Hand-over after the visit to a small home-automation software firm. They want a desktop pan-tilt webcam robot for their demonstrations: it waits for a face, follows it and takes a still picture, or is steered from a browser. They need 20 a year.

They supply:
- Webcam: 60 g, on a flexible foot 38 mm wide and 3.5 mm thick that may not be drilled or glued. Later cameras may weigh 100 g.
- Computer: an Edison on its Arduino carrier, 122 x 72 mm, holes on 112 x 62 mm, 12 V. It must be covered.

Targets:
- Follow someone walking past 1 m away, about 90 degrees a second.
- Sweep at least 160 degrees sideways and 120 degrees up and down.
- Whatever carries the camera takes up at most 120 x 120 mm of desk, leads aside, and stays under 280 mm high in every pose.
- At most 600 g with camera and computer, without power supplies.
- It stands loose on a desk and must neither tip nor creep.
- 12 V, at most 23 W for the moving unit with both axes blocked. Mains only inside approved bought adapters.
- A blocked axis goes limp within 2 s, even if the computer has hung.
- Their programmers reload the motion code over USB without opening anything.
- For travel, the moving head comes off with one hand tool, and the electronics stay closed.
- Dry rooms only.

Cost: about 250 euros to build, without webcam and computer.

We are a small prototype workshop. There is no money for moulds or dies, and one technician assembles each robot by hand in half a day.

**Design reasoning**

**1. What a 100 g camera asks of the axes**

The worst case is the heavy camera tipped 70° from upright. I count 30 g of head 78 mm out, 40 g of extra camera at 87 mm and 30 g of foot at 31 mm: 6.75 kg mm × 9.81 = 66 N mm, say 0.07 N m. Following a walker needs about 90°/s. Neither figure is large, so mass and price choose the drive.

**2. Hobby servos**

- Two 42 mm stepper motors weigh about 280 g each, which uses up nearly the whole 600 g.
- Industrial geared actuators would break the 250 euros.
- A standard metal-gear servo weighs 55 g and includes reducer, bearings and position sensor. It gives 0.85 N m at stall, 0.28 N m steady and 300°/s unloaded.

Tilt therefore uses a quarter of the steady torque. Travel is ±90° in pan and ±70° in tilt, limited in software inside the servos' own stops.

**3. The computer lies beside the robot**

Its board is 122 mm long and cannot lie square inside a 120 mm base. It gets its own flat case, 82 x 132 x 21 mm, joined to the robot by leads only.

**4. A closed box below, a removable deck above**

The pan servo could sit in the electronics box and save height. Taking the head off would then open the box. Instead:

- The box is 86 mm square and 39 mm high.
- A base plate stands on it on 8 mm spacers; the leads run in that gap. The plate measures 104 mm over its ears, which have rubber feet under them.
- Four 45 mm standoffs carry a 63 mm deck, and the pan servo hangs below it. About 11 mm stays free under its screw heads for leads.

Four screws release the deck with everything above it. The tilt axis lies 51 mm above the deck and the camera sweeps a 103 mm radius: 98 + 51 + 103 = 252 mm at the highest.

**5. Standing loose on the desk**

With the heavy camera tipped fully back, the centre of mass moves about 20 mm from the box's middle (9.1 kg mm / 0.456 kg, masses estimated). The floor reaches 42.6 mm.

Creep is closer. Reaching 300°/s in 0.1 s with 70 g at 82 mm takes 0.07 × 0.082² × 52 = 0.0245 N m, about 25 N mm, plus a little for the rest. The bare floor holds about 4.5 N × 0.4 × 32 mm = 58 N mm, say 55. The controller must therefore ramp every move over at least 0.1 s.

**6. Pan on the servo's bearings, tilt between two cheeks**

A turntable under the pan joint would relieve the servo, but it adds a bearing and its seats for about 2 N of weight. I leave it out; the play at the camera is to be measured.

A one-sided tilt arm would hang 1.2 N on the output, 24 mm to one side of the horn's face, and any nodding shows in the picture. The bracket is therefore a U, 51.1 mm wide. One cheek is screwed to the servo horn; the other turns on an acetal bush in line with it.

**7. One servo module, used twice**

Each servo sits between two 1.5 mm aluminium plates, one on the front of its ears and one 27 mm behind them. The pan module uses four pillars. The tilt module uses two, and a folded cradle replaces the lower pair. Ear and back plate are screwed to the cradle's legs from outside, so nothing has to fit between two fixed faces.

**8. Holding a foot that may not be drilled**

A clamp would have to suit each later camera. Two crossed loops of 3.6 mm cable tie, one of them chained from two ties, go round foot and bracket web and suit any flat foot.

**9. Power, and going limp**

The computer could send the servo pulses itself, but a hung computer could not release a blocked axis. An Uno-compatible controller does it, with its USB socket in the front wall. The serial link uses D2 and D3, so USB keeps D0 and D1.

Two blocked servos take 2 × 1.5 A at 6 V = 18 W, about 1.8 A at 12 V with the converter's losses. The controller's 1 A inlet diode cannot pass that. Two wires from the barrel socket's terminals feed a plug-on servo shield directly. Its circuit, not drawn here, has a 2 A fuse, a 6 V 3 A converter and current sensing for each servo. More than 0.7 A for 1 s switches the servo supply off; so does a watchdog reset.

**10. Leads that turn with the head**

The tilt lead is tied twice to its back plate, then stands in a free loop about 110 mm long to a tie at the deck's edge. Both servo leads pass down through the base plate to keyed sockets in the box's rear wall. The plugs are 5.75 mm thick and the plate's slots 6.5 mm wide. The webcam's cable hangs free behind.

**Making 20 a year without tools to pay off**

- Box tray and cover, computer floor and cover: printed PETG. Posts, port openings and locating tabs cost no extra operation. Threads are melted-in inserts.
- Base plate and pan deck: 3 mm black ABS, laser-cut. Aluminium would also need tumbling and anodising, so the cost aim decides for ABS.
- Servo plates, cradle, tilt bracket: 1.5 mm 5052-H32, laser-cut. Cradle and bracket are folded, and holes beside bends are drilled afterwards. All are anodised black.
- Standoffs and pillars: turned 6061-T6. Idler bush: turned acetal.
- Servo shield and link board: etched FR4.
- Bought: servos, horns, controller, adapters, connectors, spacers, feet, ties and fasteners.

**Assembly and service**

1. Melt in the inserts. Solder the feed wires to the barrel socket, screw the controller into the tray, plug the shield on and clamp the wires.
2. Screw the spacers to the cover from inside; close the box from below.
3. Fit feet and standoffs to the base plate, and the plate to the spacers.
4. Centre both servos. Build the pan module, screw the deck to it, and the deck to the standoffs.
5. Fit pan horn and cradle, then the tilt servo, its back plate and the lead ties.
6. Slide the bracket on, push the bush in from outside, and screw both sides. Ear, horn, bracket and idler screws take thread lock.
7. Tie the camera on, plug the leads in at the rear, case the computer and set the travel limits.

For travel, pull the servo and camera plugs and undo the four deck screws with a 2.5 mm key.

**Check against the brief**

- Speed: met on the servo's rating, 300°/s unloaded and 300 × (1 - 0.07 / 0.85) = 275 under load, against 90; following is to be tested.
- Sweep: 180° and 140° against 160° and 120°, met if the servo turns 180°; its order must say so.
- Base: met, 104 x 104 mm of 120 x 120. Height: met with this webcam, its foot curled under it: 252 mm at most of 280. A later one may reach 130 mm from the tilt axis.
- Mass: 530 g estimated, 570 g with a 100 g camera. Only 30 g is left: leads, the shield's undrawn parts and print fill are to be added up, then all weighed.
- Tipping: met by calculation, 22 mm inside the edge; a ramped stop adds at most 0.37 N × 237 mm = 88 N mm, against 4.5 N × 22 mm = 99. Creep: to be tested on a smooth desk; the box has no pads and needs rubber ones if it slips.
- Camera: the tilt servo holds 100 g at both ends of travel, and the foot is neither drilled nor glued. Whether the flexible foot itself droops under 100 g is to be tested.
- Computer covered: met; its temperature in the case is to be tested.
- Power: 12 V × (1.8 + 0.1) A = 22.8 W by calculation, with almost no reserve; the converter must reach 83 % efficiency; to be measured.
- Mains only in bought adapters: met, one for each unit; the order must ask for approved ones.
- Limp within 2 s: set to 1 s; to be tested with the box held. 0.7 A means 0.85 × 0.7 / 1.5 = 0.4 N m; a loose box gives way well before that, so the axis turns on and is not blocked.
- USB reloading: met. Head off with one tool: met.
- Dry rooms: suited; nothing is sealed.
- No moulds or dies: met. Half a day's assembly: to be timed.
- 250 euros: not costed; the parts must be priced before release. Hobby servos, ABS plates, printed cases and shared servo plates serve it.

Weak spots still open:
- The pan servo's own bearings carry the whole head; too much play calls for a turntable.
- The 3 A converter just equals both stall currents; a larger one must be chosen.
- Pan and tilt plugs can be swapped; tilt then gets pan's wider travel limits. It needs a five-pole pair.
- There is no stop button; pulling the supply plug stops the drives. The firm is to be asked if that will do.

design.py (build123d, millimetres) builds the pieces and their assembly, and ends with product, the parts list, where each made piece names the folder of its shop programs. Its other words: bodies: what moves as one, the first standing still; joins: how the copies of a body hold; joints: a tree, each at 0 in the pose drawn; cables: drawn only; order: each copy with the way it comes from, and how far; show: about six seconds of the product at work; in_place: wound, tied or threaded where it sits; yearly: how many are made in a year; spec: the ratings, loads, sizes and flows of such a product; drives: what moves each axis; tools: tool points with their payload. Part 1 of 2:

FILE: design.py
"""ALFRID, a desktop pan-tilt webcam robot: controller box, two servo joints, a webcam and its computer."""
import math

from build123d import *


PAN_ANGLE = 5
TILT_ANGLE = 17
PAN_TRAVEL = 90  # each side of straight ahead
TILT_TRAVEL = 70  # each side of a level web

# Stock and fasteners
ABS_T = 3
ALU_T = 1.5
BEND_R = 1.5
M2, M2_5, M3 = 2, 2.5, 3
M2_CLEAR, M3_CLEAR = 2.4, 3.4
INSERT_L = 4
INSERT_WALL = 0.5
SINK_D = 6.72  # head of an ISO 10642 M3
SINK_UNDER = 0.3
PRINT_GAP = 0.3
BED_EDGE = 0.4

# Controller box
BOX_W = 86
BOX_H = 39
BOX_CORNER = 11
BOX_WALL = 2.4
BOX_FLOOR = 2
BOX_SEAM = 10
BOX_POST = 33  # corner posts on the diagonals
BOX_POST_D = 8
BOX_TAB = (56, 1.6, 2.6)  # length, thickness and height of the tabs that locate the cover
PORT_TAB_L = 10  # the tab between USB-B and barrel socket
PORT_PLAY = 0.6
JACK_NOTCH = 12
SHIELD_SLOT = (-9, 16, 28, 34)  # x and z limits in the port wall
TERMINAL_X, TERMINAL_TOP = 24, 34  # middle and top of the opening in front of the terminal block

# Uno R3 board; its own x runs away from the ports
UNO_L, UNO_W, PCB_T = 68.58, 53.34, 1.6
UNO_FRONT = -38
UNO_Z = 4.6
UNO_SCREWS = ((13.97, 2.54), (66.04, 7.62), (66.04, 35.56))
UNO_PEG = (15.24, 50.8)  # the fourth hole, too near the SCL pin for a boss and a screw
UNO_HOLE_D = 3.2
UNO_BOSS_D = 7
PEG_POST_D, PEG_D, PEG_H = 4.6, 2.8, 2.4
SOLDER_D, SOLDER_H = 1.8, 2  # joints under the board
PITCH = 2.54
PIN = 0.64
GRIP = 0.04  # spring contacts are this much narrower than their plugs
CONTACT = PIN - GRIP
PIN_OUT, PIN_TAIL, PIN_HOLE = 6, 3, 1
SOCKET_H = 8.5
UNO_ROWS = {"power": (27.94, 2.54, 8), "analog": (50.8, 2.54, 6), "digital low": (45.72, 50.8, 8), "digital high": (18.796, 50.8, 10)}  # first pin, pins
USB_B = (16.3, 12, 11)  # USB-B shell: length, width, height
USB_B_AT = (-6.3, 38.1)
JACK = (13.4, 9, 11)  # barrel socket 5.5 x 2.1
JACK_AT = (-1.8, 7.62)
JACK_AXIS = 6.5
JACK_LUG = (2.4, 0.4, 5)  # width, thickness and height of the terminals behind and beside the socket
JACK_SLEEVE_X, JACK_SIDE_X = 7.4, 10.4  # from the mouth to the sleeve's two terminals
BARREL_D, BARREL_PIN, BARREL_L = 5.5, 2.1, 9.5
DC_GRIP_D, DC_GRIP_L, DC_RELIEF_L = 9.5, 17, 11

# Servo shield, in the Uno's coordinates
SHIELD_FRONT = 12.5
SHIELD_EAR = (22, -3.5)  # x and y to which it reaches out under the terminal block
SHIELD_TONGUE_W = 45  # carries the three sockets through the rear wall
SHIELD_SOCKETS = {"pan": (26, 3), "tilt": (12, 3), "link": (41, 4)}  # y, ways
TERMINAL_AT = (17, UNO_W / 2 - TERMINAL_X)
TERMINAL_PITCH, TERMINAL_HOLE = 5, 1.3
TERMINAL = (7.6, 10, 10)
TERMINAL_ENTRY = (3, 3.2, 2)  # width, height, height above the board

# JST XH sockets and plugs, keyed by two ribs
XH_PITCH, XH_HOLE, XH_TAIL = 2.5, 0.95, 3.4
XH_END = 2.45  # from the outer pins to the shroud's ends
XH_SIDES = (3.4, 2.35)  # from the pins to the plain and the slotted wall
XH_H, XH_FLOOR, XH_WALL = 7, 2, 0.8
XH_MOUTH = 9.2  # from the tails of a lying socket to its mouth
XH_PLUG_L, XH_RIB, XH_PLAY = 7.8, 0.8, 0.1

# Base plate, feet, deck
FOOT_D, FOOT_TIP_D, FOOT_H = 20, 16, 8
FOOT_PITCH = 78
PLATE_W = 84
EAR_W, EAR_SPAN, EAR_R, EAR_BLEND = 25, 133, 9, 6
SPACER_PITCH = (40, 28)
SPACER_AF = 5.5
WIRE_SLOT = (42, 6.5)  # lets an XH plug through
PLATE_WINDOW = (0, -16, 22, 12)  # x, y, length, width
POST_PITCH = 55
POST_D = 6
POST_L = 45
POST_THREAD = 8.5
POST_DRILL = 11
POST_EDGE = 0.3
DECK_W, DECK_R = 63, 4
HEAD_CLEAR = 6.4
DECK_TIE_X, DECK_TIE_WEB = -15.5, 3.5  # the tilt lead is tied to the rear edge

# Standard servo; its ears' underside is z = 0, the output is on the z axis, the lead leaves at +x
SERVO_L, SERVO_W = 40.4, 20
SERVO_UP, SERVO_DOWN = 10, 26.7
SERVO_AX = 10.1
SERVO_EARS, SERVO_EAR_T, SERVO_EAR_HOLE = 54.5, 2.5, 4.4
SERVO_HOLES = (49.5, 10)
SERVO_EAR_SLIT = 2.5
SERVO_RIB = (6, 1.6, 1.8)  # length, width and height of the rib on each ear
RIB_PLAY = 0.4
SERVO_PLAY = 0.5
COLLAR_D, COLLAR_H = 13, 1.6
SPLINE_D, SPLINE_ROOT, SPLINE_TEETH, SPLINE_H = 5.9, 5.4, 25, 3.8  # 25-tooth servo spline
OUTPUT_DEEP = 8
LABEL = (12, 17, 0.2)
LABEL_X = -23
LEAD_Z = 4 - SERVO_DOWN
GROMMET_L = 1.5
HORN_D, HORN_T, HORN_GAP, HORN_CIRCLE = 22, 4.5, 0.5, 16
SERVO_MID = SERVO_AX - SERVO_L / 2
HORN_TOP = SERVO_UP + COLLAR_H + HORN_GAP + HORN_T
SPLINE_TOP = SERVO_UP + COLLAR_H + SPLINE_H
EAR_HOLES = [(SERVO_MID + i * SERVO_HOLES[0] / 2, j * SERVO_HOLES[1] / 2) for i in (-1, 1) for j in (-1, 1)]

# Servo module: two plates round each servo, on four pillars (pan) or on two and the cradle (tilt)
MODULE_L, MODULE_W, MODULE_CORNER = 56, 31, 7
RAIL_Y, RAIL_PITCH = 13, 8
PILLAR_L = 27
SEAT_D, SEAT_L, SEAT_EDGE = 8, 2, 0.1  # collar under the servo's ear
SPIGOT_D, SPIGOT_L = 4.2, 2  # centres the ear
FRONT_FACE = SERVO_EAR_T + ALU_T
BACK_FACE = -PILLAR_L - ALU_T
RAIL_HOLES = [(SERVO_MID + i * RAIL_PITCH, j * RAIL_Y) for j in (-1, 1) for i in range(-2, 3)]
DECK_BOLTS = RAIL_HOLES[0:5:2] + RAIL_HOLES[5::2]
TIE_SLOT, TIE_SLOT_Y = (4, 2), 11.3  # in the back plate
LEAD_TIES = [SERVO_MID + i * 1.5 * RAIL_PITCH for i in (1, -1)]

# Cradle and tilt bracket
CRADLE_D, CRADLE_R = 22, 1.5
CRADLE_HOLE = 6.5
CRADLE_TURN = 45  # of the pan horn's screws, which then clear the bends
TILT_RISE = 41.4  # from the pan horn to the tilt axis
BRACKET_D = 24
BRACKET_H = 24
PIVOT_D = 8
CHEEK_HOLES = (16, 11, 19)  # pitch across, heights above the axis
IDLER_GAP = 3
IDLER_PLAY = 0.3
IDLER_END_PLAY = 0.8  # takes up the tolerances of bracket, horn and servo
IDLER_FLANGE_D, IDLER_FLANGE_T = 12, 1.5
IDLER_BORE, IDLER_HOLE, IDLER_EDGE = 4.3, 3.2, 0.4
CLINCH_D, CLINCH_L = 4.2, 4
CLINCH_NUT_D, CLINCH_NUT_H, CLINCH_SHANK = 6.3, 1.5, 0.9
BRACKET_IN = HORN_TOP - BACK_FACE + IDLER_GAP
BRACKET_W = BRACKET_IN + 2 * ALU_T
IDLER_L = IDLER_GAP + ALU_T + IDLER_END_PLAY
IDLER_BORE_L = CLINCH_L - ALU_T + 0.5
CRADLE_H = TILT_RISE + SERVO_MID - SERVO_L / 2  # the servo's end stands on both legs
CRADLE_BOLT_Z = TILT_RISE + SERVO_MID - SERVO_HOLES[0] / 2

# Webcam; the head's origin is the middle of its face, and y runs backward
CAM_PITCH = -25  # against the bracket's web
CAM_AT = (0, -50, 74.2)
CAM_ROWS = ((0, 39, -16.2, 16.2, 6.5), (14, 40, -19.2, 16.4, 7.5), (29, 37, -20.8, 15.8, 8))  # y, width, bottom, top, corner radius
CAM_BACK_R = 4
CAM_WALL = 1.5
BEZEL = (37, 30.4, 5.6)
BEZEL_W, BEZEL_PROUD, BEZEL_DEEP = 1.3, 0.7, 2
CAM_WINDOW = (31.5, 15.5, -0.5)  # width, height, z
CAM_LAMP = (-11.5, 10.3, 4, 1.6)  # x, z, length, height
CAM_MIC = (12.5, 10.3)
CAM_BOARD_Y = 19
CAM_CABLE_Z, CAM_CABLE_D, CAM_RELIEF_L = -4, 3, 4
SWIVEL_Y, SWIVEL_D, SWIVEL_PAD_D, SWIVEL_PAD_Z = 22, 8, 18, -21.4
STRAP_W, STRAP_NECK_W, STRAP_T = 38, 31, 3.5
STRAP_FRONT, STRAP_BACK = -15, 14
STRAP_BENDS = ((14.5, 115), (24, 59))  # radius and angle of the foot's two curves
STRAP_RIBS = 7

# Cable ties 3.6 wide, crossed over the camera's foot
TIE_W, TIE_T = 3.6, 1.2
TIE_HEAD = (6.4, 6.2, 4.6)
TIE_ANGLE = 34
TIE_HALF = 24.15

# Wires, and the cable ties 2.5 wide that hold the tilt lead
WIRE_D, WIRE_STEP, FEED_D, DC_LEAD_D = 1.2, 1.25, 1.6, 3
LEAD_TIE_W, LEAD_TIE_T = 2.5, 1
LEAD_TIE_HEAD = (4.5, 4.5, 3.4)

# Computer case and its 122 x 72 board
CASE = (82, 132, 21)
CASE_AT = (-86, -4)
CASE_WALL = 2
CASE_R = 1.5
CASE_SCREWS = (62, 112)
CASE_POST_D = 8
CASE_VENTS = (-36, -48, 8, 4, 3.6)  # x, middle y, pitch, count, diameter
CASE_SLOTS = ((-32.5, 27, 45), (15.8, 29, 49))  # x, y and length over the two rows of sockets
CASE_SLOT_W = 4.6
COMPUTER_R3_AT = (-35, 70)  # origin of the board's Uno R3 socket pattern
LINK_BOARD = (16.8, 65.5, 48.6, 60.4)  # x and y limits on that pattern
LINK_T = 1.2
LINK_ROWS = ("digital low", "digital high")
LINK_SOCKET_AT, LINK_WAYS = (41, 56.5), SHIELD_SOCKETS["link"][1]
COMPUTER = (72, 122)
COMPUTER_Z = 4.6
COMPUTER_JACK_X, COMPUTER_USB_X = -17, 3  # ports in the far wall
COMPUTER_PORT_Y = 63.5
USB_A = (12, 4.5, 12)  # USB-A plug shell: width, height, length
USB_A_GRIP = (16, 8, 20)
USB_RELIEF_L = 8
USB_A_AXIS = 3.6

# Heights and places that follow
PLATE_Z = BOX_H + FOOT_H
POST_Z = PLATE_Z + ABS_T
DECK_Z = POST_Z + POST_L
PAN_Y = -SERVO_MID
PAN_SERVO_Z = DECK_Z - FRONT_FACE
CRADLE_Z = PAN_SERVO_Z + HORN_TOP
TILT_SERVO_X = (PILLAR_L - SERVO_EAR_T) / 2
CRADLE_X = TILT_SERVO_X - PILLAR_L / 2
BRACKET_X = TILT_SERVO_X + HORN_TOP - BRACKET_IN / 2
SHIELD_Z = PCB_T + SOCKET_H + PITCH
SHIELD_REAR = BOX_W / 2 - UNO_FRONT
SHIELD_SOCKET_X = SHIELD_REAR - XH_MOUTH
UNO_AT = Location((UNO_W / 2, UNO_FRONT, UNO_Z), (0, 0, 90))
XH_LYING = Location((0, XH_H - XH_MOUTH, XH_SIDES[0]), (90, 0, 0))
USB_B_X, JACK_X, PORT_Z = UNO_W / 2 - USB_B_AT[1], UNO_W / 2 - JACK_AT[1], UNO_Z + PCB_T

UP = (Align.CENTER, Align.CENTER, Align.MIN)
DOWN = (Align.CENTER, Align.CENTER, Align.MAX)
BACK_UP = (Align.MIN, Align.CENTER, Align.MIN)
CUT = Mode.SUBTRACT


def corners(length, width):
    return [(i * length / 2, j * width / 2) for i in (-1, 1) for j in (-1, 1)]


def on_circle(diameter, count):
    return [(diameter / 2 * math.cos(k * math.tau / count), diameter / 2 * math.sin(k * math.tau / count)) for k in range(count)]


def row_pins(row):
    x, y, count = row
    return [(x + k * PITCH, y) for k in range(count)]


def xh_pins(ways):
    return [(k - (ways - 1) / 2) * XH_PITCH for k in range(ways)]


def xh_width(ways):
    return (ways - 1) * XH_PITCH + 2 * XH_END


def octagon(length, width, corner):
    with BuildSketch() as outline:
        Rectangle(length, width)
        chamfer(outline.vertices(), corner)
    return outline.sketch


def box_inside(gap=0):
    inset = BOX_WALL + gap
    return octagon(BOX_W - 2 * inset, BOX_W - 2 * inset, BOX_CORNER - inset * (2 - math.sqrt(2)))


def box_posts():
    with BuildSketch() as posts:
        with PolarLocations(BOX_POST * math.sqrt(2), 4, 45):
            Circle(BOX_POST_D / 2)
            Rectangle(BOX_POST_D / 2 + BOX_WALL / 2, BOX_POST_D, align=(Align.MIN, Align.CENTER))
    return posts.sketch


# Made pieces


def make_box_tray():
    peg, *bosses = [(UNO_W / 2 - y, UNO_FRONT + x) for x, y in (UNO_PEG, *UNO_SCREWS)]
    posts = corners(2 * BOX_POST, 2 * BOX_POST)
    tab_l, tab_t, tab_h = BOX_TAB
    inner = BOX_W / 2 - BOX_WALL
    with BuildPart() as tray:
        extrude(octagon(BOX_W, BOX_W, BOX_CORNER), BOX_SEAM)
        chamfer(tray.edges().filter_by(Axis.Z, reverse=True), BED_EDGE)
        extrude(box_inside().moved(Pos(0, 0, BOX_FLOOR)), BOX_SEAM, mode=CUT)
        extrude(box_posts(), BOX_SEAM)
        port_tab = Location(((USB_B_X + JACK_X) / 2, -inner), -90)
        for places, length in ((PolarLocations(inner, 3, 0, 270).locations, tab_l), ([port_tab], PORT_TAB_L)):
            with Locations(*places):  # tabs on all four walls locate the cover
                Box(tab_t + PRINT_GAP, length, BOX_SEAM, align=(Align.MAX, Align.CENTER, Align.MIN))
                with Locations((-PRINT_GAP, 0)):
                    Box(tab_t, length, BOX_SEAM + tab_h, align=(Align.MAX, Align.CENTER, Align.MIN))
        chamfer(tray.edges().group_by(Axis.Z)[-1], BED_EDGE)
        with Locations((0, BOX_W / 2, BOX_SEAM - BED_EDGE)):  # closes the cover's rear notch under the shield
            Box(SHIELD_TONGUE_W, BOX_WALL + PRINT_GAP + tab_t, UNO_Z + SHIELD_Z - BOX_SEAM, align=(Align.CENTER, Align.MAX, Align.MIN))
        with Locations(peg):  # a slim post with a peg locates the board and clears its solder joints
            Cylinder(PEG_POST_D / 2, UNO_Z, align=UP)
            Cylinder(PEG_D / 2, UNO_Z + PEG_H, align=UP)
        chamfer(tray.edges(Select.LAST).group_by(Axis.Z)[-1], BED_EDGE)
        with Locations(*bosses):  # bosses on the Uno R3 hole pattern
            Cylinder(UNO_BOSS_D / 2, UNO_Z, align=UP)
            Cylinder(M2_5 / 2 + INSERT_WALL, UNO_Z, align=UP, mode=CUT)
        with Locations((USB_B_X, -inner, PORT_Z - PORT_PLAY)):
            Box(USB_B[1] + 2 * PORT_PLAY, 2 * BOX_WALL, BOX_SEAM, align=UP, mode=CUT)
        with Locations((JACK_X, -inner, PORT_Z + JACK_AXIS - JACK_NOTCH / 2)):
            Box(JACK_NOTCH, 2 * BOX_WALL, BOX_SEAM, align=UP, mode=CUT)
        with Locations(*[Location((x, y, SINK_UNDER), (180, 0, 0)) for x, y in posts]):
            CounterSinkHole(M3_CLEAR / 2, SINK_D / 2, BOX_SEAM, 90)
    return tray.part


def make_box_cover():
    height = BOX_H - BOX_SEAM
    posts = corners(2 * BOX_POST, 2 * BOX_POST)
    port_z = PORT_Z - BOX_SEAM
    x0, x1, z0, z1 = SHIELD_SLOT
    with BuildPart() as cover:
        extrude(octagon(BOX_W, BOX_W, BOX_CORNER), height)
        chamfer(cover.edges().filter_by(Axis.Z, reverse=True), BED_EDGE)
        extrude(box_inside(), height - BOX_WALL, mode=CUT)
        extrude(box_posts(), height)
        with Locations(*posts):  # seats of four heat-set inserts
            Cylinder(M3 / 2 + INSERT_WALL, 2 * INSERT_L, align=UP, mode=CUT)
        with BuildSketch(Plane.XZ.offset(BOX_W / 2)):  # USB-B, barrel plug, a slot over the shield and the opening before its terminal block
            with Locations((USB_B_X, port_z + USB_B[2] / 2)):
                Rectangle(USB_B[1] + 2 * PORT_PLAY, USB_B[2] + 2 * PORT_PLAY)
            with Locations((JACK_X, port_z + JACK_AXIS)):
                Rectangle(JACK_NOTCH, JACK_NOTCH)
            with Locations((x0, z0 - BOX_SEAM)):
                Rectangle(x1 - x0, z1 - z0, align=Align.MIN)
            with Locations((TERMINAL_X, 0)):
                Rectangle(TERMINAL[1], TERMINAL_TOP - BOX_SEAM, align=(Align.CENTER, Align.MIN))
        extrude(amount=-BOX_WALL, mode=CUT)
        with Locations((0, BOX_W / 2)):  # notch for the shield's three sockets
            Box(SHIELD_TONGUE_W + 2 * PORT_PLAY, 2 * BOX_WALL, port_z + SHIELD_Z + sum(XH_SIDES) + 2 * PORT_PLAY, align=UP, mode=CUT)
        with BuildSketch(Plane.XY.offset(height)):
            with Locations(PLATE_WINDOW[:2]):  # vent under the base plate's window
                RectangleRounded(*PLATE_WINDOW[2:], 2)
            with GridLocations(*SPACER_PITCH, 2, 2):
                Circle(M3_CLEAR / 2)
        extrude(amount=-BOX_WALL, mode=CUT)
    return cover.part


def make_base_plate():
    with BuildPart() as plate:
        with BuildSketch() as outline:
            Rectangle(PLATE_W, PLATE_W)
            for angle in (45, -45):
                RectangleRounded(EAR_SPAN, EAR_W, EAR_R, rotation=angle)
            fillet([v for v in outline.vertices() if math.isclose(max(abs(v.X), abs(v.Y)), PLATE_W / 2, abs_tol=1e-6)], EAR_BLEND)
            with PolarLocations(POST_PITCH / 2, 2, 90, 180):  # wire slots behind and on the left
                SlotOverall(*WIRE_SLOT, rotation=90, mode=CUT)
            with Locations(PLATE_WINDOW[:2]):
                RectangleRounded(*PLATE_WINDOW[2:], 2, mode=CUT)
            with Locations(*corners(POST_PITCH, POST_PITCH), *corners(*SPACER_PITCH), *corners(FOOT_PITCH, FOOT_PITCH)):
                Circle(M3_CLEAR / 2, mode=CUT)
        extrude(amount=ABS_T)
    return plate.part


def tapped_ends(length):
    """The two M3 holes of a post, each with its tapping drill."""
    with BuildPart() as holes:
        with Locations(Location((0, 0, length)), Location((0, 0, 0), (180, 0, 0))):
            Cylinder(M3 / 2, POST_THREAD, align=DOWN)
            Cylinder(1.25, POST_DRILL, align=DOWN)
    return holes.part


def make_deck_standoff():
    with BuildPart() as post:
        Cylinder(POST_D / 2, POST_L, align=UP)
        chamfer(post.edges().filter_by(GeomType.CIRCLE), POST_EDGE)
        add(tapped_ends(POST_L), mode=CUT)
    return post.part


def make_servo_pillar():
    """The collar gives the slit ear 25 mm2 to bear on: 27 MPa at the ear screw's 0.4 N m. The spigot takes the servo's torque."""
    with BuildPart() as pillar:
        with Locations((0, 0, PILLAR_L)):
            Cylinder(SEAT_D / 2, SEAT_L, align=DOWN)
        chamfer(pillar.edges().filter_by(GeomType.CIRCLE), SEAT_EDGE)
        Cylinder(POST_D / 2, PILLAR_L, align=UP)
        Cylinder(SPIGOT_D / 2, PILLAR_L + SPIGOT_L, align=UP)
        ends = pillar.edges().filter_by(GeomType.CIRCLE).sort_by(Axis.Z)
        chamfer([ends[0], ends[-1]], POST_EDGE)
        add(tapped_ends(PILLAR_L + SPIGOT_L), mode=CUT)
    return pillar.part


def make_pan_deck():
    with BuildPart() as deck:
        with BuildSketch():
            RectangleRounded(DECK_W, DECK_W, DECK_R)
            Rectangle(SERVO_W + 2 * SERVO_PLAY, SERVO_L + 2 * SERVO_PLAY, mode=CUT)
            RectangleRounded(SERVO_HOLES[1] + HEAD_CLEAR, SERVO_HOLES[0] + HEAD_CLEAR, HEAD_CLEAR / 2, mode=CUT)  # room for the ears' ribs and screws
            with GridLocations(POST_PITCH, POST_PITCH, 2, 2):
                Circle(M3_CLEAR / 2, mode=CUT)
            with Locations(*[(y, x - SERVO_MID) for x, y in DECK_BOLTS]):
                Circle(M2_CLEAR / 2, mode=CUT)
            with Locations((DECK_TIE_X, DECK_W / 2 - DECK_TIE_WEB)):  # slot for the tilt lead's tie
                RectangleRounded(TIE_SLOT[0], ABS_T, 0.5, align=(Align.CENTER, Align.MAX), mode=CUT)
        extrude(amount=ABS_T)
    return deck.part


def module_outline(tapped=()):
    with BuildSketch() as outline:
        with Locations((SERVO_MID, 0)):
            Rectangle(MODULE_L, MODULE_W)
        chamfer(outline.vertices(), MODULE_CORNER)
        fillet(outline.vertices(), 2)
        for hole in RAIL_HOLES:
            with Locations(hole):
                Circle((M2 if hole in tapped else M2_CLEAR) / 2, mode=CUT)
        with Locations(*EAR_HOLES):
            Circle(M3_CLEAR / 2, mode=CUT)
    return outline.sketch


def make_servo_front_plate():
    with BuildPart() as plate:
        extrude(module_outline(DECK_BOLTS), ALU_T)  # six holes are tapped M2 for the deck's screws
        with BuildSketch():  # window for a standard servo, 40.9 x 20.5, with notches for the ribs on its ears
            with Locations((SERVO_MID, 0)):
                RectangleRounded(SERVO_L + SERVO_PLAY, SERVO_W + SERVO_PLAY, 1)
                RectangleRounded(SERVO_L + 2 * SERVO_RIB[0] + SERVO_PLAY, SERVO_RIB[1] + 2 * RIB_PLAY, 0.8)
        extrude(amount=ALU_T, mode=CUT)
    return plate.part


def make_servo_back_plate():
    with BuildPart() as plate:
        extrude(module_outline(), ALU_T)
        Hole(CLINCH_D / 2)  # seat of the idler's M3 clinch standoff, in line with the output
        with BuildSketch():  # slots for the lead's ties, on both edges so that either face may lie inside
            with Locations(*[(x, side * TIE_SLOT_Y) for x in LEAD_TIES for side in (-1, 1)]):
                SlotOverall(*TIE_SLOT)
        extrude(amount=ALU_T, mode=CUT)
    return plate.part


def channel(width, height):
    """A bent U, open towards +y, with the outside of its web on y = 0."""
    with BuildSketch() as section:
        Rectangle(width, height, align=(Align.CENTER, Align.MIN))
        fillet(section.vertices().group_by(Axis.Y)[0], BEND_R + ALU_T)
        with Locations((0, ALU_T)):
            RectangleRounded(width - 2 * ALU_T, 2 * height, BEND_R, align=(Align.CENTER, Align.MIN), mode=CUT)
    return section.sketch


def make_cradle():
    """A U that stands in for the tilt servo's two lower pillars: the ear is screwed on to one leg and the back plate on to the other, both from outside."""
    with BuildPart() as cradle:
        extrude(Plane.XZ * channel(PILLAR_L, CRADLE_H), CRADLE_D / 2, both=True)
        fillet(cradle.edges().filter_by(Axis.X).group_by(Axis.Z)[-1], CRADLE_R)
        with BuildSketch(Plane.YZ):  # seats of four M3 clinch nuts
            with Locations((0, CRADLE_BOLT_Z)):
                with GridLocations(SERVO_HOLES[1], 1, 2, 1):
                    Circle(CLINCH_D / 2)
        extrude(amount=PILLAR_L, both=True, mode=CUT)
        with BuildSketch():
            with Locations((-CRADLE_X, 0)):
                Circle(CRADLE_HOLE / 2)
                with PolarLocations(HORN_CIRCLE / 2, 4, CRADLE_TURN):
                    Circle(M2_CLEAR / 2)
        extrude(amount=ALU_T, mode=CUT)
    return cradle.part


def make_tilt_bracket():
    across, low, high = CHEEK_HOLES
    with BuildPart() as bracket:
        extrude(Plane((0, 0, BRACKET_H), (1, 0, 0), (0, 1, 0)) * channel(BRACKET_W, BRACKET_H + BRACKET_D / 2), BRACKET_D / 2, both=True)
        with BuildSketch(Plane.YZ):  # both cheeks take the horn or the idler
            Rectangle(BRACKET_D, BRACKET_H, align=(Align.CENTER, Align.MIN))
            Circle(BRACKET_D / 2)
            Circle(PIVOT_D / 2, mode=CUT)
            with Locations(*on_circle(HORN_CIRCLE, 8), *[(side * across / 2, z) for side in (-1, 1) for z in (low, high)]):
                Circle(M2_CLEAR / 2, mode=CUT)
        extrude(amount=BRACKET_W, both=True, mode=Mode.INTERSECT)
    return bracket.part


def make_idler_bush():
    with BuildPart() as bush:
        Cylinder((PIVOT_D - IDLER_PLAY) / 2, IDLER_L, align=UP)
        chamfer(bush.edges().sort_by(Axis.Z)[0], IDLER_EDGE)
        with Locations((0, 0, IDLER_L)):
            Cylinder(IDLER_FLANGE_D / 2, IDLER_FLANGE_T, align=UP)
        Hole(IDLER_HOLE / 2)
        Cylinder(IDLER_BORE / 2, IDLER_BORE_L, align=UP, mode=CUT)
    return bush.part


def shield_outline():
    ear_x, ear_y = SHIELD_EAR
    step = (UNO_W - SHIELD_TONGUE_W) / 2
    rear = [(UNO_L, 0), (UNO_L + step, step), (SHIELD_REAR, step)]
    return [(SHIELD_FRONT, ear_y), (ear_x, ear_y), (ear_x - ear_y, 0), *rear, *[(x, UNO_W - y) for x, y in reversed(rear)], (SHIELD_FRONT, UNO_W)]


def make_servo_shield():
    with BuildPart() as shield:
        with BuildSketch():
            Polygon(*shield_outline(), align=None)
            with Locations(*[pin for row in UNO_ROWS.values() for pin in row_pins(row)]):
                Circle(PIN_HOLE / 2, mode=CUT)
            with Locations(*[(SHIELD_SOCKET_X, y + pin) for y, ways in SHIELD_SOCKETS.values() for pin in xh_pins(ways)]):
                Circle(XH_HOLE / 2, mode=CUT)
            with Locations(TERMINAL_AT):
                with GridLocations(1, TERMINAL_PITCH, 1, 2):
                    Circle(TERMINAL_HOLE / 2, mode=CUT)
        extrude(amount=PCB_T)
    return shield.part


def link_outline():
    x0, x1, y0, y1 = LINK_BOARD
    return [(x0, y0), (x1, y0), (x1, y1), (x0, y1)]


def make_link_board():
    """Brings the computer's serial pins to a keyed socket. Its strips of 10 and 8 pins fit one way only, and the case's lid keeps it on."""
    with BuildPart() as link:
        with BuildSketch():
            Polygon(*link_outline(), align=None)
            with Locations(*[pin for row in LINK_ROWS for pin in row_pins(UNO_ROWS[row])]):
                Circle(PIN_HOLE / 2, mode=CUT)
            with Locations(LINK_SOCKET_AT):
                with GridLocations(XH_PITCH, 1, LINK_WAYS, 1):
                    Circle(XH_HOLE / 2, mode=CUT)
        extrude(amount=LINK_T)
    return link.part


def computer_ports():
    """Middle, width and top of the two notches in the far wall of the computer case."""
    board = COMPUTER_Z + PCB_T
    return ((COMPUTER_JACK_X, JACK_NOTCH, board + JACK_AXIS + JACK_NOTCH / 2 - 0.5), (COMPUTER_USB_X, USB_A_GRIP[0] + 2, board + USB_A_AXIS + USB_A_GRIP[1] / 2 + 1))


def make_computer_cover():
    width, length, height = CASE
    vent_x, vent_y, vent_pitch, vents, vent_d = CASE_VENTS
    with BuildPart() as cover:
        with BuildSketch():
            RectangleRounded(width, length, CASE_R)
        extrude(amount=height)
        chamfer(cover.edges().group_by(Axis.Z)[-1], BED_EDGE)
        Box(width - 2 * CASE_WALL, length - 2 * CASE_WALL, height - CASE_WALL, align=UP, mode=CUT)
        with Locations(*[(x, y, COMPUTER_Z + PCB_T) for x, y in corners(*CASE_SCREWS)]):  # posts bear on the board
            Cylinder(CASE_POST_D / 2, height - COMPUTER_Z - PCB_T, align=UP)
            Cylinder(M3 / 2 + INSERT_WALL, 2 * INSERT_L, align=UP, mode=CUT)
        with BuildSketch(Plane.XY.offset(height)):  # four vents, and a slot over each row of sockets
            with Locations((vent_x, vent_y)):
                with GridLocations(1, vent_pitch, 1, vents):
                    Circle(vent_d / 2)
            for x, y, long in CASE_SLOTS:
                with Locations((x, y)):
                    RectangleRounded(CASE_SLOT_W, long, 1)
            with Locations((COMPUTER_R3_AT[0] + LINK_SOCKET_AT[1] + XH_SIDES[1] + PORT_PLAY, COMPUTER_R3_AT[1] - LINK_SOCKET_AT[0])):  # window for the link socket
                Rectangle(sum(XH_SIDES) + CASE_SLOT_W, xh_width(LINK_WAYS) + 2 * PORT_PLAY, align=(Align.MAX, Align.CENTER))
        extrude(amount=-CASE_WALL, mode=CUT)
        for x, wide, top in computer_ports():
            with Locations((x, length / 2)):
                Box(wide, 2 * CASE_WALL, top, align=UP, mode=CUT)
    return cover.part


def make_computer_floor():
    inset = CASE_WALL + PRINT_GAP
    with BuildPart() as floor:
        with BuildSketch():
            RectangleRounded(CASE[0] - 2 * inset, CASE[1] - 2 * inset, CASE_R)
        extrude(amount=CASE_WALL)
        chamfer(floor.edges().filter_by(Axis.Z, reverse=True).group_by(Axis.Z)[0], BED_EDGE)
        for x, wide, _ in computer_ports():  # tongues close the notches under the plugs, and let the floor in one way only
            with Locations((x, CASE[1] / 2)):
                Box(wide - 2 * PRINT_GAP, inset + 0.5, COMPUTER_Z, align=(Align.CENTER, Align.MAX, Align.MIN))
        with GridLocations(*CASE_SCREWS, 2, 2):
            Cylinder(CASE_POST_D / 2 + 0.5, COMPUTER_Z, align=UP)
        with Locations(*[Location((x, y, SINK_UNDER), (180, 0, 0)) for x, y in corners(*CASE_SCREWS)]):
            CounterSinkHole(M3_CLEAR / 2, SINK_D / 2, COMPUTER_Z, 90)
    return floor.part


# Servo and horn, bought


def spline_outline(play=0):
    with BuildSketch() as teeth:
        Polygon(*[(((SPLINE_ROOT if k % 2 else SPLINE_D) / 2 + play) * x, ((SPLINE_ROOT if k % 2 else SPLINE_D) / 2 + play) * y) for k, (x, y) in enumerate(on_circle(2, 2 * SPLINE_TEETH))], align=None)
    return teeth.sketch


def make_servo_case():
    rib_l, rib_w, rib_h = SERVO_RIB
    with BuildPart() as case:
        with BuildSketch(Plane.XY.offset(-SERVO_DOWN)):
            with Locations((SERVO_MID, 0)):
                RectangleRounded(SERVO_L, SERVO_W, 1)
        extrude(amount=SERVO_UP + SERVO_DOWN)
        chamfer(case.edges().group_by(Axis.Z)[-1], 0.5)
        for z in (-2.5, LEAD_Z + 2.5):  # seams between top cover, middle case and bottom cover
            with BuildSketch(Plane.XY.offset(z)):
                with Locations((SERVO_MID, 0)):
                    Rectangle(SERVO_L + 1, SERVO_W + 1)
                    RectangleRounded(SERVO_L - 0.5, SERVO_W - 0.5, 0.8, mode=CUT)
            extrude(amount=0.3, mode=CUT)
        with BuildSketch():
            with Locations((SERVO_MID, 0)):
                RectangleRounded(SERVO_EARS, SERVO_W, 1.6)
            with Locations(*EAR_HOLES):
                Circle(SERVO_EAR_HOLE / 2, mode=CUT)
            with Locations((SERVO_MID, 0)):
                with GridLocations(SERVO_EARS, SERVO_HOLES[1], 2, 2):
                    Rectangle(SERVO_EARS - SERVO_HOLES[0], SERVO_EAR_SLIT, mode=CUT)
        extrude(amount=SERVO_EAR_T)
        with BuildSketch(Plane.XZ):  # ribs on the ears
            with Locations((SERVO_MID, SERVO_EAR_T)):
                Polygon((-SERVO_L / 2 - rib_l, 0), (SERVO_L / 2 + rib_l, 0), (SERVO_L / 2, rib_h), (-SERVO_L / 2, rib_h), align=None)
        extrude(amount=rib_w / 2, both=True)
        with Locations((0, 0, SERVO_UP)):
            Cylinder(COLLAR_D / 2, COLLAR_H, align=UP)
        with Locations((0, 0, SERVO_UP + COLLAR_H)):  # the output's bearing
            Cylinder(SPLINE_D / 2 + 0.03, OUTPUT_DEEP, align=DOWN, mode=CUT)
        with Locations((LABEL_X, 0, SERVO_UP)):
            Box(LABEL[0] + 0.6, LABEL[1] + 0.6, LABEL[2], align=DOWN, mode=CUT)
        with Locations(*[(SERVO_MID + x, y, -SERVO_DOWN) for x, y in corners(SERVO_L - 5, SERVO_W - 5)]):  # the four long case screws
            Cylinder(1.8, 1, align=UP, mode=CUT)
        with Locations((SERVO_AX, 0, LEAD_Z)):  # grommet of the lead
            Box(2 * GROMMET_L, 4.6, 3)
    return case.part


def make_servo_output():
    with BuildPart() as output:
        with Locations((0, 0, SERVO_UP + COLLAR_H)):
            Cylinder(SPLINE_D / 2, OUTPUT_DEEP, align=DOWN)
        extrude(spline_outline().moved(Pos(0, 0, SERVO_UP + COLLAR_H)), SPLINE_H)
        with Locations((0, 0, SPLINE_TOP)):
            Cylinder(M3 / 2, 6.5, align=DOWN, mode=CUT)
    return output.part


def make_servo_label():
    with BuildPart() as label:
        with BuildSketch(Plane.XY.offset(SERVO_UP)):
            with Locations((LABEL_X, 0)):
                RectangleRounded(*LABEL[:2], 1.5)
        extrude(amount=-LABEL[2])
    return label.part


def make_servo_horn():
    with BuildPart() as horn:
        with Locations((0, 0, HORN_TOP)):
            Cylinder(HORN_D / 2, HORN_T, align=DOWN)
        chamfer(horn.edges().filter_by(GeomType.CIRCLE), 0.4)
        extrude(spline_outline(0.02).moved(Pos(0, 0, SPLINE_TOP)), -SPLINE_H, mode=CUT)
        with Locations((0, 0, HORN_TOP)):
            Hole(1.6)
            with PolarLocations(HORN_CIRCLE / 2, 4):
                Hole(M2 / 2)
    return horn.part


# Webcam, bought


def camera_body(wall=0):
    with BuildPart() as body:
        for y, width, bottom, top, radius in CAM_ROWS:
            with BuildSketch(Plane.XZ.offset(-min(max(y, wall), CAM_ROWS[-1][0] - wall))):
                with Locations((0, (bottom + top) / 2)):
                    RectangleRounded(width - 2 * wall, top - bottom - 2 * wall, radius - wall)
        loft()
        fillet(body.faces().sort_by(Axis.Y)[-1].edges(), CAM_BACK_R - wall)
    return body.part


def bezel_outline(inset):
    with BuildSketch(Plane.XZ) as outline:
        RectangleRounded(BEZEL[0] - 2 * inset, BEZEL[1] - 2 * inset, BEZEL[2] - inset)
    return outline.sketch


def make_camera_shell():
    depth = CAM_ROWS[-1][0]
    with BuildPart() as shell:
        add(camera_body())
        with BuildSketch(Plane.XZ.offset(-depth)):  # strain relief of the cable
            with Locations((0, CAM_CABLE_Z)):
                Circle(CAM_CABLE_D)
        extrude(amount=-CAM_RELIEF_L, taper=10)
        add(camera_body(CAM_WALL), mode=CUT)
        extrude(bezel_outline(BEZEL_W / 2), -2 * CAM_WALL, mode=CUT)
        with BuildSketch(Plane.XZ.offset(-CAM_BOARD_Y - 1)):  # posts of the sensor board
            with GridLocations(22, 16, 2, 2):
                Circle(2)
        extrude(amount=CAM_BOARD_Y + 2 - depth)
        with Locations((0, SWIVEL_Y, SWIVEL_PAD_Z)):
            Cylinder(SWIVEL_D / 2, 6, align=UP, mode=CUT)
    return shell.part


def make_camera_bezel():
    with BuildPart() as bezel:
        extrude(bezel_outline(0), BEZEL_PROUD)
        extrude(bezel_outline(BEZEL_W / 2), -CAM_WALL)
        extrude(bezel_outline(BEZEL_W), BEZEL_DEEP, both=True, mode=CUT)
        fillet(bezel.faces().sort_by(Axis.Y)[0].edges(), BEZEL_PROUD - 0.1)
    return bezel.part


def make_camera_face():
    width, height, z = CAM_WINDOW
    with BuildPart() as face:
        extrude(bezel_outline(BEZEL_W), -BEZEL_DEEP)
        with BuildSketch(Plane.XZ):  # ledge under the window
            with Locations((0, z - height / 2 - 0.9)):
                SlotOverall(width, 1.2)
        extrude(amount=0.6)
        with BuildSketch(Plane.XZ):  # window, lamp and microphone
            with Locations((0, z)):
                RectangleRounded(width, height, 1)
            with Locations(CAM_LAMP[:2]):
                SlotOverall(*CAM_LAMP[2:])
            with Locations(CAM_MIC):
                with GridLocations(1, 1.4, 1, 2):
                    SlotOverall(4, 0.6)
        extrude(amount=-BEZEL_DEEP, mode=CUT)
    return face.part


def make_camera_window():
    width, height, z = CAM_WINDOW
    with BuildPart() as window:
        with BuildSketch(Plane.XZ.offset(-BEZEL_DEEP)):
            with Locations((0, z)):
                RectangleRounded(width, height, 1)
        extrude(amount=1.2)
    return window.part


def make_camera_lamp():
    with BuildPart() as lamp:
        with BuildSketch(Plane.XZ):
            with Locations(CAM_LAMP[:2]):
                SlotOverall(*CAM_LAMP[2:])
        extrude(amount=-CAM_BOARD_Y)
    return lamp.part


def make_camera_board():
    with BuildPart() as board:
        with BuildSketch(Plane.XZ.offset(-CAM_BOARD_Y)):
            RectangleRounded(30, 24, 2)
        extrude(amount=-1)
        with Locations((0, CAM_BOARD_Y, 0)):  # image sensor
            Box(6, 2, 6)
    return board.part


def make_camera_focus_actuator():
    with BuildPart() as actuator:
        with BuildSketch(Plane.XZ.offset(-CAM_BOARD_Y)):
            RectangleRounded(14, 14, 1.5)
            SlotOverall(22, 4)
            Circle(4.5, mode=CUT)
        extrude(amount=5)
        with BuildSketch(Plane.XZ.offset(5 - CAM_BOARD_Y)):
            RectangleRounded(14, 14, 1.5)
            Circle(4, mode=CUT)
        extrude(amount=6)
    return actuator.part


def make_camera_lens():
    with BuildPart() as lens:
        with BuildSketch(Plane.XZ.offset(4 - CAM_BOARD_Y)):
            Circle(4)
        extrude(amount=9)
        chamfer(lens.faces().sort_by(Axis.Y)[0].edges(), 0.8)
    return lens.part


def make_camera_lens_cap():
    with BuildPart() as cap:
        with BuildSketch(Plane.XZ.offset(8 - CAM_BOARD_Y)):
            RectangleRounded(16, 16, 2.5)
            RectangleRounded(14, 14, 1.5, mode=CUT)
        extrude(amount=6)
        with BuildSketch(Plane.XZ.offset(14 - CAM_BOARD_Y)):
            RectangleRounded(16, 16, 2.5)
            Circle(3.5, mode=CUT)
        extrude(amount=1)
    return cap.part


def make_camera_foot():
    """The webcam's flexible foot, curled into a C, in the tilt bracket's coordinates."""
    head = Rot(CAM_PITCH, 0, 0) * Pos(CAM_AT)
    middle = BRACKET_H + STRAP_T / 2
    back = CAM_ROWS[-1][0]
    with BuildLine() as spine:
        flat = Line((STRAP_FRONT, middle), (STRAP_BACK, middle))
        first = JernArc(flat @ 1, flat % 1, *STRAP_BENDS[0])
        JernArc(first @ 1, first % 1, *STRAP_BENDS[1])
    ribs = [first @ t + (first % t).rotate(Axis.Z, 90) * STRAP_T / 2 for t in [(k + 1) / (STRAP_RIBS + 1) for k in range(STRAP_RIBS)]]
    with BuildPart() as foot:
        with BuildSketch(Plane.YZ):
            trace(spine.edges(), STRAP_T)
            with Locations(*ribs):
                Circle(0.5, mode=CUT)
        extrude(amount=STRAP_W / 2, both=True)
        with BuildSketch(Plane.XZ):  # the strap narrows where it curls
            half = [(STRAP_W / 2, BRACKET_H), (STRAP_W / 2, BRACKET_H + STRAP_T + 0.5), (STRAP_NECK_W / 2, BRACKET_H + 14), (STRAP_NECK_W / 2, 3 * BRACKET_H)]
            Polygon(*half, *[(-x, z) for x, z in reversed(half)], align=None)
        extrude(amount=STRAP_W, both=True, mode=Mode.INTERSECT)
        fillet(foot.edges().filter_by(Axis.Z).group_by(Axis.Y)[0], 3)
        with BuildSketch(Plane(head * Pos(0, 0, SWIVEL_PAD_Z))):  # pad under the head
            with Locations((0, SWIVEL_Y)):
                Circle(SWIVEL_PAD_D / 2)
            Polygon((-SWIVEL_PAD_D / 2, SWIVEL_Y), (SWIVEL_PAD_D / 2, SWIVEL_Y), (STRAP_NECK_W / 2, back + 0.5), (-STRAP_NECK_W / 2, back + 0.5), align=None)
        extrude(amount=-3)
        with Locations(head * Pos(0, back + 0.5, SWIVEL_PAD_Z - 3)):  # lip at the strap's end
            Box(STRAP_NECK_W, STRAP_T, 9.5, align=(Align.CENTER, Align.MIN, Align.MIN))
        with Locations(head * Pos(0, SWIVEL_Y, SWIVEL_PAD_Z)):  # swivel pin
            Cylinder(SWIVEL_D / 2, 4, align=UP)
    return foot.part


def tie_loop(hump, heads):
    """A tie drawn round web and foot along x. hump: it crosses over the other tie; heads: side, rise and length of each tail."""
    low, high = BRACKET_H - ALU_T, BRACKET_H + STRAP_T

    def outline(grow):
        top = [(TIE_HALF + grow, high + grow), (7, high + grow), (3.3, high + grow + hump)] if hump else [(TIE_HALF + grow, high + grow)]
        right = [(x, low + high - z) for x, z in reversed(top)] + top
        return right + [(-x, z) for x, z in reversed(right)]

    with BuildPart() as tie:
        with BuildSketch(Plane.XZ) as loop:
            Polygon(*outline(TIE_T), align=None)
            fillet([v for v in loop.vertices() if abs(v.X) > TIE_HALF], TIE_T)
            Polygon(*outline(0), align=None, mode=CUT)
        extrude(amount=TIE_W / 2, both=True)
        for side, rise, length in heads:
            seat = Rot(0, 0, 90 - 90 * side) * Pos(TIE_HALF + TIE_T - 0.2, 0, high)
            with Locations(seat):
                with BuildPart(mode=Mode.PRIVATE) as block:
                    Box(*TIE_HEAD[::-1], align=(Align.MIN, Align.CENTER, Align.CENTER))
                    fillet(block.edges(), 1)
                add(block.part)
            with Locations(seat * Pos(TIE_HEAD[2] - 1.5, 0, 0) * Rot(0, -rise, 0)):
                Box(length, TIE_W, TIE_T, align=(Align.MIN, Align.CENTER, Align.CENTER))
    return tie.part


def make_cable_tie():
    return tie_loop(0, [(1, 25, 12)])


def make_chained_ties():
    return tie_loop(TIE_T, [(1, 0, 2.5), (-1, 45, 12)])


def small_tie(width, height):
    """A tie with its tail cut off, drawn round a room that reaches from the origin to +x and +z."""
    with BuildPart() as tie:
        with BuildSketch(Plane.XZ):
            with Locations((width / 2, height / 2)):
                RectangleRounded(width + 2 * LEAD_TIE_T, height + 2 * LEAD_TIE_T, LEAD_TIE_T)
                Rectangle(width, height, mode=CUT)
        extrude(amount=LEAD_TIE_W / 2, both=True)
        with Locations((width / 2, 0, height + LEAD_TIE_T / 2)):
            with BuildPart(mode=Mode.PRIVATE) as block:
                Box(*LEAD_TIE_HEAD, align=UP)
                fillet(block.edges().filter_by(Axis.Z), LEAD_TIE_T)
                with Locations((0, 0, LEAD_TIE_T / 2)):  # well of the pawl
                    Box(LEAD_TIE_W, LEAD_TIE_W, LEAD_TIE_HEAD[2], align=UP, mode=CUT)
            add(block.part)
    return tie.part


def make_lead_tie():
    return small_tie(3 * WIRE_D, ALU_T + WIRE_D)


def make_deck_tie():
    return small_tie(DECK_TIE_WEB + WIRE_D, 3 * WIRE_D)


# Boards and plugs, bought


def make_controller_board():
    with BuildPart() as board:
        with BuildSketch():
            Polygon((0, 0), (66.04, 0), (66.04, 2.54), (UNO_L, 5.08), (UNO_L, 37.85), (66.04, 40.39), (66.04, 51.82), (64.52, UNO_W), (0, UNO_W), align=None)
            with Locations(UNO_PEG, *UNO_SCREWS):
                Circle(UNO_HOLE_D / 2, mode=CUT)
        extrude(amount=PCB_T)
        x, y = JACK_AT
        with Locations(*[pin for row in UNO_ROWS.values() for pin in row_pins(row)], (x + JACK[0], y), (x + JACK_SLEEVE_X, y), (x + JACK_SIDE_X, y - JACK[1] / 2)):  # solder joints
            Cone(PIN / 2, SOLDER_D / 2, SOLDER_H, align=DOWN)
    return board.part


def r3_sockets():
    """The four socket strips of the Uno R3 pattern."""
    with BuildPart() as sockets:
        for x, y, count in UNO_ROWS.values():
            with Locations((x - PITCH / 2, y, PCB_T)):
                Box(count * PITCH, PITCH, SOCKET_H, align=BACK_UP)
        with Locations(*[(x, y, PCB_T + SOCKET_H) for row in UNO_ROWS.values() for x, y in row_pins(row)]):
            Box(CONTACT, CONTACT, PIN_OUT + 1, align=DOWN, mode=CUT)
    return sockets.part


def make_controller_sockets():
    return r3_sockets()


def make_controller_chips():
    with BuildPart() as chips:
        for x, y, size in ((46.4, 16.4, (35.6, 10, 7)), (20, 34.5, (5, 5, 1)), (7.5, 17.5, (3.5, 6.5, 1.7)), (19, 26, (11, 4.5, 3.5))):  # ATmega328P, USB bridge, regulator, crystal
            with Locations((x, y, PCB_T)):
                Box(*size, align=UP)
        with Locations((20.5, 9, PCB_T), (20.5, 16, PCB_T)):  # supply capacitors
            Cylinder(3.15, 5.5, align=UP)
    return chips.part


def make_controller_usb_shell():
    with BuildPart() as shell:
        with Locations((*USB_B_AT, PCB_T)):
            Box(*USB_B, align=BACK_UP)
        with Locations((*USB_B_AT, PCB_T + 0.5)):
            Box(USB_B[0] - 0.5, USB_B[1] - 1, USB_B[2] - 1, align=BACK_UP, mode=CUT)
    return shell.part


def make_controller_usb_insert():
    with BuildPart() as insert:
        with Locations((USB_B_AT[0] + 0.3, USB_B_AT[1], PCB_T + 0.5)):
            Box(USB_B[0] - 0.8, USB_B[1] - 1, USB_B[2] - 1, align=BACK_UP)
        with BuildSketch(Plane.YZ.offset(USB_B_AT[0])) as mouth:  # USB-B mouth, 8.45 x 7.78, round its tongue
            with Locations((USB_B_AT[1], PCB_T + USB_B[2] / 2)):
                Rectangle(8.45, 7.78)
                chamfer(mouth.vertices().group_by(Axis.Y)[-1], 1.4)
                Rectangle(5.6, 3.2, mode=CUT)
        extrude(amount=9, mode=CUT)
    return insert.part


def barrel_socket():
    """Barrel socket 5.5 x 2.1, its mouth at x = 0 and its foot on z = 0."""
    with BuildPart() as socket:
        Box(*JACK, align=BACK_UP)
        with BuildSketch(Plane.YZ):
            with Locations((0, JACK_AXIS)):
                Circle((BARREL_D - GRIP) / 2)
                Circle(BARREL_PIN / 2, mode=CUT)
        extrude(amount=BARREL_L - 0.5, mode=CUT)
        with Locations(Location((JACK[0], 0), -90), (JACK_SIDE_X, -JACK[1] / 2 - JACK_LUG[1])):  # terminals of centre pin and sleeve
            Box(*JACK_LUG, align=(Align.CENTER, Align.MIN, Align.MIN))
    return socket.part


def make_controller_jack():
    return barrel_socket()


def make_computer_jack():
    return barrel_socket()


def make_dc_plug():
    """Barrel plug 5.5 x 2.1: the tip points to +z from the grip's front."""
    with BuildPart() as plug:
        Cylinder(DC_GRIP_D / 2, DC_GRIP_L, align=DOWN)
        fillet(plug.edges().filter_by(GeomType.CIRCLE), 1)
        with Locations((0, 0, -DC_GRIP_L)):
            Cone(2.2, 3.2, DC_RELIEF_L, align=DOWN)
        for k in range(1, 5):  # ribs of the strain relief
            with Locations((0, 0, -DC_GRIP_L - 2.4 * k)):
                Cylinder(4 - 0.25 * k, 1.2, align=UP)
        Cylinder(BARREL_D / 2, BARREL_L, align=UP)
        Cylinder(BARREL_PIN / 2, BARREL_L, align=UP, mode=CUT)
    return plug.part


def pin_header(count):
    """Header at 2.54 pitch along x, its bar standing on z = 0."""
    with BuildPart() as header:
        Box(count * PITCH, PITCH, PITCH, align=UP)
        with Locations(*[((k - (count - 1) / 2) * PITCH, 0, -PIN_TAIL) for k in range(count)]):
            Box(PIN, PIN, PIN_TAIL + PITCH + PIN_OUT, align=UP)
    return header.part


def make_power_header():
    return pin_header(UNO_ROWS["power"][2])


def make_analog_header():
    return pin_header(UNO_ROWS["analog"][2])


def make_serial_header():
    return pin_header(UNO_ROWS["digital low"][2])


def make_pulse_header():
    return pin_header(UNO_ROWS["digital high"][2])

def xh_shroud(ways):
    """Shroud and pins of an XH socket, its mouth towards +z and its two key slots towards +y."""
    plain, slotted = XH_SIDES
    with BuildPart() as shroud:
        with Locations((0, (slotted - plain) / 2)):
            Box(xh_width(ways), plain + slotted, XH_H, align=UP)
            with Locations((0, 0, XH_FLOOR)):
                Box(xh_width(ways) - 2 * XH_WALL, plain + slotted - 2 * XH_WALL, XH_H, align=UP, mode=CUT)
        with Locations((0, slotted, XH_FLOOR)):
            with GridLocations((ways - 1) * XH_PITCH, 1, 2, 1):
                Box(XH_RIB + 4 * XH_PLAY, 3 * XH_WALL, XH_H, align=UP, mode=CUT)
        with GridLocations(XH_PITCH, 1, ways, 1):
            Box(PIN, PIN, XH_H - XH_WALL, align=UP)
    return shroud.part


def lying_socket(ways):
    """Side-entry XH socket on z = 0: its tails are on the x axis, its mouth faces -y."""
    with BuildPart() as socket:
        add(xh_shroud(ways).moved(XH_LYING))
        with GridLocations(xh_width(ways) - XH_WALL, 1, 2, 1):
            Box(XH_WALL, 2 * (XH_MOUTH - XH_H), XH_SIDES[0], align=UP)
        with GridLocations(XH_PITCH, 1, ways, 1):
            with Locations((0, 0, XH_SIDES[0] + PIN / 2)):
                Box(PIN, PIN, XH_SIDES[0] + PIN / 2 + XH_TAIL, align=DOWN)
                Box(PIN, XH_MOUTH - XH_H, PIN, align=(Align.CENTER, Align.MAX, Align.MAX))
    return socket.part


def xh_plug(ways):
    """XH plug, as it sits in an upright socket."""
    plain, slotted = XH_SIDES
    inset = 2 * (XH_WALL + XH_PLAY)
    with BuildPart() as plug:
        with Locations((0, (slotted - plain) / 2, XH_FLOOR)):
            Box(xh_width(ways) - inset, plain + slotted - inset, XH_PLUG_L, align=UP)
            with Locations((0, 0, XH_PLUG_L)):  # rim to grip
                Box(xh_width(ways), plain + slotted, XH_WALL, align=DOWN)
        with Locations((0, slotted, XH_FLOOR)):
            with GridLocations((ways - 1) * XH_PITCH, 1, 2, 1):
                Box(XH_RIB, inset, XH_PLUG_L, align=(Align.CENTER, Align.MAX, Align.MIN))
        with GridLocations(XH_PITCH, 1, ways, 1):
            Box(CONTACT, CONTACT, XH_H, align=UP, mode=CUT)
    return plug.part


def make_servo_socket():
    return lying_socket(SHIELD_SOCKETS["pan"][1])


def make_servo_plug():
    return xh_plug(SHIELD_SOCKETS["pan"][1])


def make_link_socket():
    return lying_socket(LINK_WAYS)


def make_upright_link_socket():
    with BuildPart() as socket:
        add(xh_shroud(LINK_WAYS))
        with GridLocations(XH_PITCH, 1, LINK_WAYS, 1):
            Box(PIN, PIN, XH_TAIL, align=DOWN)
    return socket.part


def make_link_plug():
    return xh_plug(LINK_WAYS)


def make_terminal_block():  # the shield's own 12 V inlet
    deep, wide, high = TERMINAL
    with BuildPart() as block:
        Box(deep, wide, high, align=UP)
        chamfer(block.edges().filter_by(Axis.Y).group_by(Axis.Z)[-1].sort_by(Axis.X)[0], 1.5)
        with GridLocations(1, TERMINAL_PITCH, 1, 2):
            Cylinder(0.5, PIN_TAIL, align=DOWN)
            with Locations((-deep / 2, 0, TERMINAL_ENTRY[2])):  # wire entries
                Box(deep - 2, *TERMINAL_ENTRY[:2], align=BACK_UP, mode=CUT)
            with Locations((0, 0, high)):  # screw wells
                Cylinder(1.8, 2, align=DOWN, mode=CUT)
    return block.part


def make_computer_board():
    with BuildPart() as board:
        with BuildSketch():
            RectangleRounded(*COMPUTER, 2)
            with GridLocations(*CASE_SCREWS, 2, 2):
                Circle(M3_CLEAR / 2, mode=CUT)
        extrude(amount=PCB_T)
    return board.part


def make_computer_module():
    with BuildPart() as module:
        with Locations((-6, -30, PCB_T)):  # the Edison under its shield can
            Box(25, 35.5, 4, align=UP)
        with Locations((24, -25, PCB_T)):  # memory card holder
            Box(15, 14, 2, align=UP)
    return module.part


def make_computer_sockets():
    return r3_sockets()


def make_computer_usb_socket():
    wide, high, long = USB_A
    with BuildPart() as socket:
        with Locations((COMPUTER_USB_X, COMPUTER_PORT_Y, PCB_T + USB_A_AXIS)):
            Box(wide + 1.2, long + 2, 2 * USB_A_AXIS, align=(Align.CENTER, Align.MAX, Align.CENTER))
            Box(wide, long - 3, high - GRIP, align=(Align.CENTER, Align.MAX, Align.CENTER), mode=CUT)
    return socket.part


def make_usb_plug():
    with BuildPart() as plug:
        Box(*USB_A_GRIP, align=DOWN)
        fillet(plug.edges().filter_by(Axis.Z), 2.4)
        with Locations((0, 0, -USB_A_GRIP[2])):
            Cone(2, 3, USB_RELIEF_L, align=DOWN)
        Box(*USB_A, align=UP)
    return plug.part


# Fasteners, bought


def make_rubber_foot():
    with BuildPart() as foot:
        Cone(FOOT_TIP_D / 2, FOOT_D / 2, FOOT_H, align=DOWN)
        fillet(foot.edges().sort_by(Axis.Z)[0], 1)
    return foot.part


def hexagon(across, height, thread):
    with BuildPart() as prism:
        with BuildSketch():
            RegularPolygon(across / 2, 6, major_radius=False)
            Circle(thread / 2, mode=CUT)
        extrude(amount=height)
    return prism.part


def threaded_sleeve(outside, length, thread, align):
    with BuildPart() as sleeve:
        Cylinder(outside / 2, length, align=align)
        Hole(thread / 2)
    return sleeve.part


def socket_screw(thread, length, head_d, head_h, key, crown):
    with BuildPart() as screw:
        Cylinder(head_d / 2, head_h, align=UP)
        fillet(screw.edges().sort_by(Axis.Z)[-1], crown)
        Cylinder(thread / 2, length, align=DOWN)
        with BuildSketch(Plane.XY.offset(head_h)):
            RegularPolygon(key / 2, 6, major_radius=False)
        extrude(amount=-0.55 * head_h, mode=CUT)
    return screw.part


def countersunk_screw(length):
    with BuildPart() as screw:
        Cone(M3 / 2, SINK_D / 2, (SINK_D - M3) / 2, align=DOWN)
        Cylinder(M3 / 2, length, align=DOWN)
        with BuildSketch():
            RegularPolygon(1, 6, major_radius=False)
        extrude(amount=-1.1, mode=CUT)
    return screw.part


def make_plate_spacer():
    return hexagon(SPACER_AF, FOOT_H, M3)


def make_clinch_nut():
    with BuildPart() as nut:
        Cylinder(CLINCH_NUT_D / 2, CLINCH_NUT_H, align=UP)
        Cylinder(CLINCH_D / 2, CLINCH_SHANK, align=DOWN)
        Hole(M3 / 2)
    return nut.part


def make_insert_m3():
    return threaded_sleeve(M3 + 2 * INSERT_WALL, INSERT_L, M3, DOWN)


def make_insert_m2_5():
    return threaded_sleeve(M2_5 + 2 * INSERT_WALL, INSERT_L, M2_5, DOWN)


def make_idler_standoff():
    return threaded_sleeve(CLINCH_D, CLINCH_L, M3, UP)


def make_screw_m2x6():
    return socket_screw(M2, 6, 3.8, 2, 1.5, 0.2)


def make_screw_m2_5x5():
    return socket_screw(M2_5, 5, 4.5, 2.5, 2, 0.25)


def make_screw_m3x6():
    return socket_screw(M3, 6, 5.5, 3, 2.5, 0.3)


def make_screw_m3x10():
    return socket_screw(M3, 10, 5.5, 3, 2.5, 0.3)


def make_button_screw():
    return socket_screw(M3, 8, 5.7, 1.65, 2, 1.4)


def make_horn_screw():
    return socket_screw(M3, 6, 5.7, 1.65, 2, 1.4)


def make_case_screw():
    return countersunk_screw(12)


def make_box_screw():
    return countersunk_screw(16)


# Frames of the joints and units
FLIP = Rot(180, 0, 0)
PAN_SERVO = Location((0, PAN_Y, PAN_SERVO_Z), (0, 0, 90))
PAN = Location((0, PAN_Y, CRADLE_Z), (0, 0, PAN_ANGLE))
TILT_SERVO = PAN * Plane((TILT_SERVO_X, 0, TILT_RISE), (0, 0, 1), (1, 0, 0)).location
PAN_OUTPUT, TILT_OUTPUT = PAN_SERVO * Rot(0, 0, PAN_ANGLE + CRADLE_TURN), TILT_SERVO * Rot(0, 0, TILT_ANGLE)
TILT = PAN * Location((BRACKET_X, 0, TILT_RISE), (TILT_ANGLE, 0, 0))
CAMERA = TILT * Rot(CAM_PITCH, 0, 0) * Pos(CAM_AT)
IDLER = TILT_SERVO * Pos(0, 0, BACK_FACE) * FLIP
SHIELD = UNO_AT * Pos(0, 0, SHIELD_Z)
REAR_SOCKETS = {name: SHIELD * Location((SHIELD_SOCKET_X, y, PCB_T), (0, 0, 90)) for name, (y, _) in SHIELD_SOCKETS.items()}
COMPUTER_CASE = Pos(*CASE_AT)
COMPUTER_BOARD = COMPUTER_CASE * Pos(0, 0, COMPUTER_Z)
CONTROLLER_JACK = UNO_AT * Pos(*JACK_AT, PCB_T)
COMPUTER_JACK = COMPUTER_BOARD * Location((COMPUTER_JACK_X, COMPUTER_PORT_Y, PCB_T), (0, 0, -90))
DC_PLUGS = [jack * Location((-0.5, 0, JACK_AXIS), (0, 90, 0)) for jack in (CONTROLLER_JACK, COMPUTER_JACK)]
USB_PLUG = COMPUTER_BOARD * Location((COMPUTER_USB_X, COMPUTER_PORT_Y + 3, PCB_T + USB_A_AXIS), (90, 0, 0))
COMPUTER_R3 = COMPUTER_BOARD * Pos(*COMPUTER_R3_AT) * Rot(0, 0, -90)
LINK = COMPUTER_R3 * Pos(0, 0, SHIELD_Z)
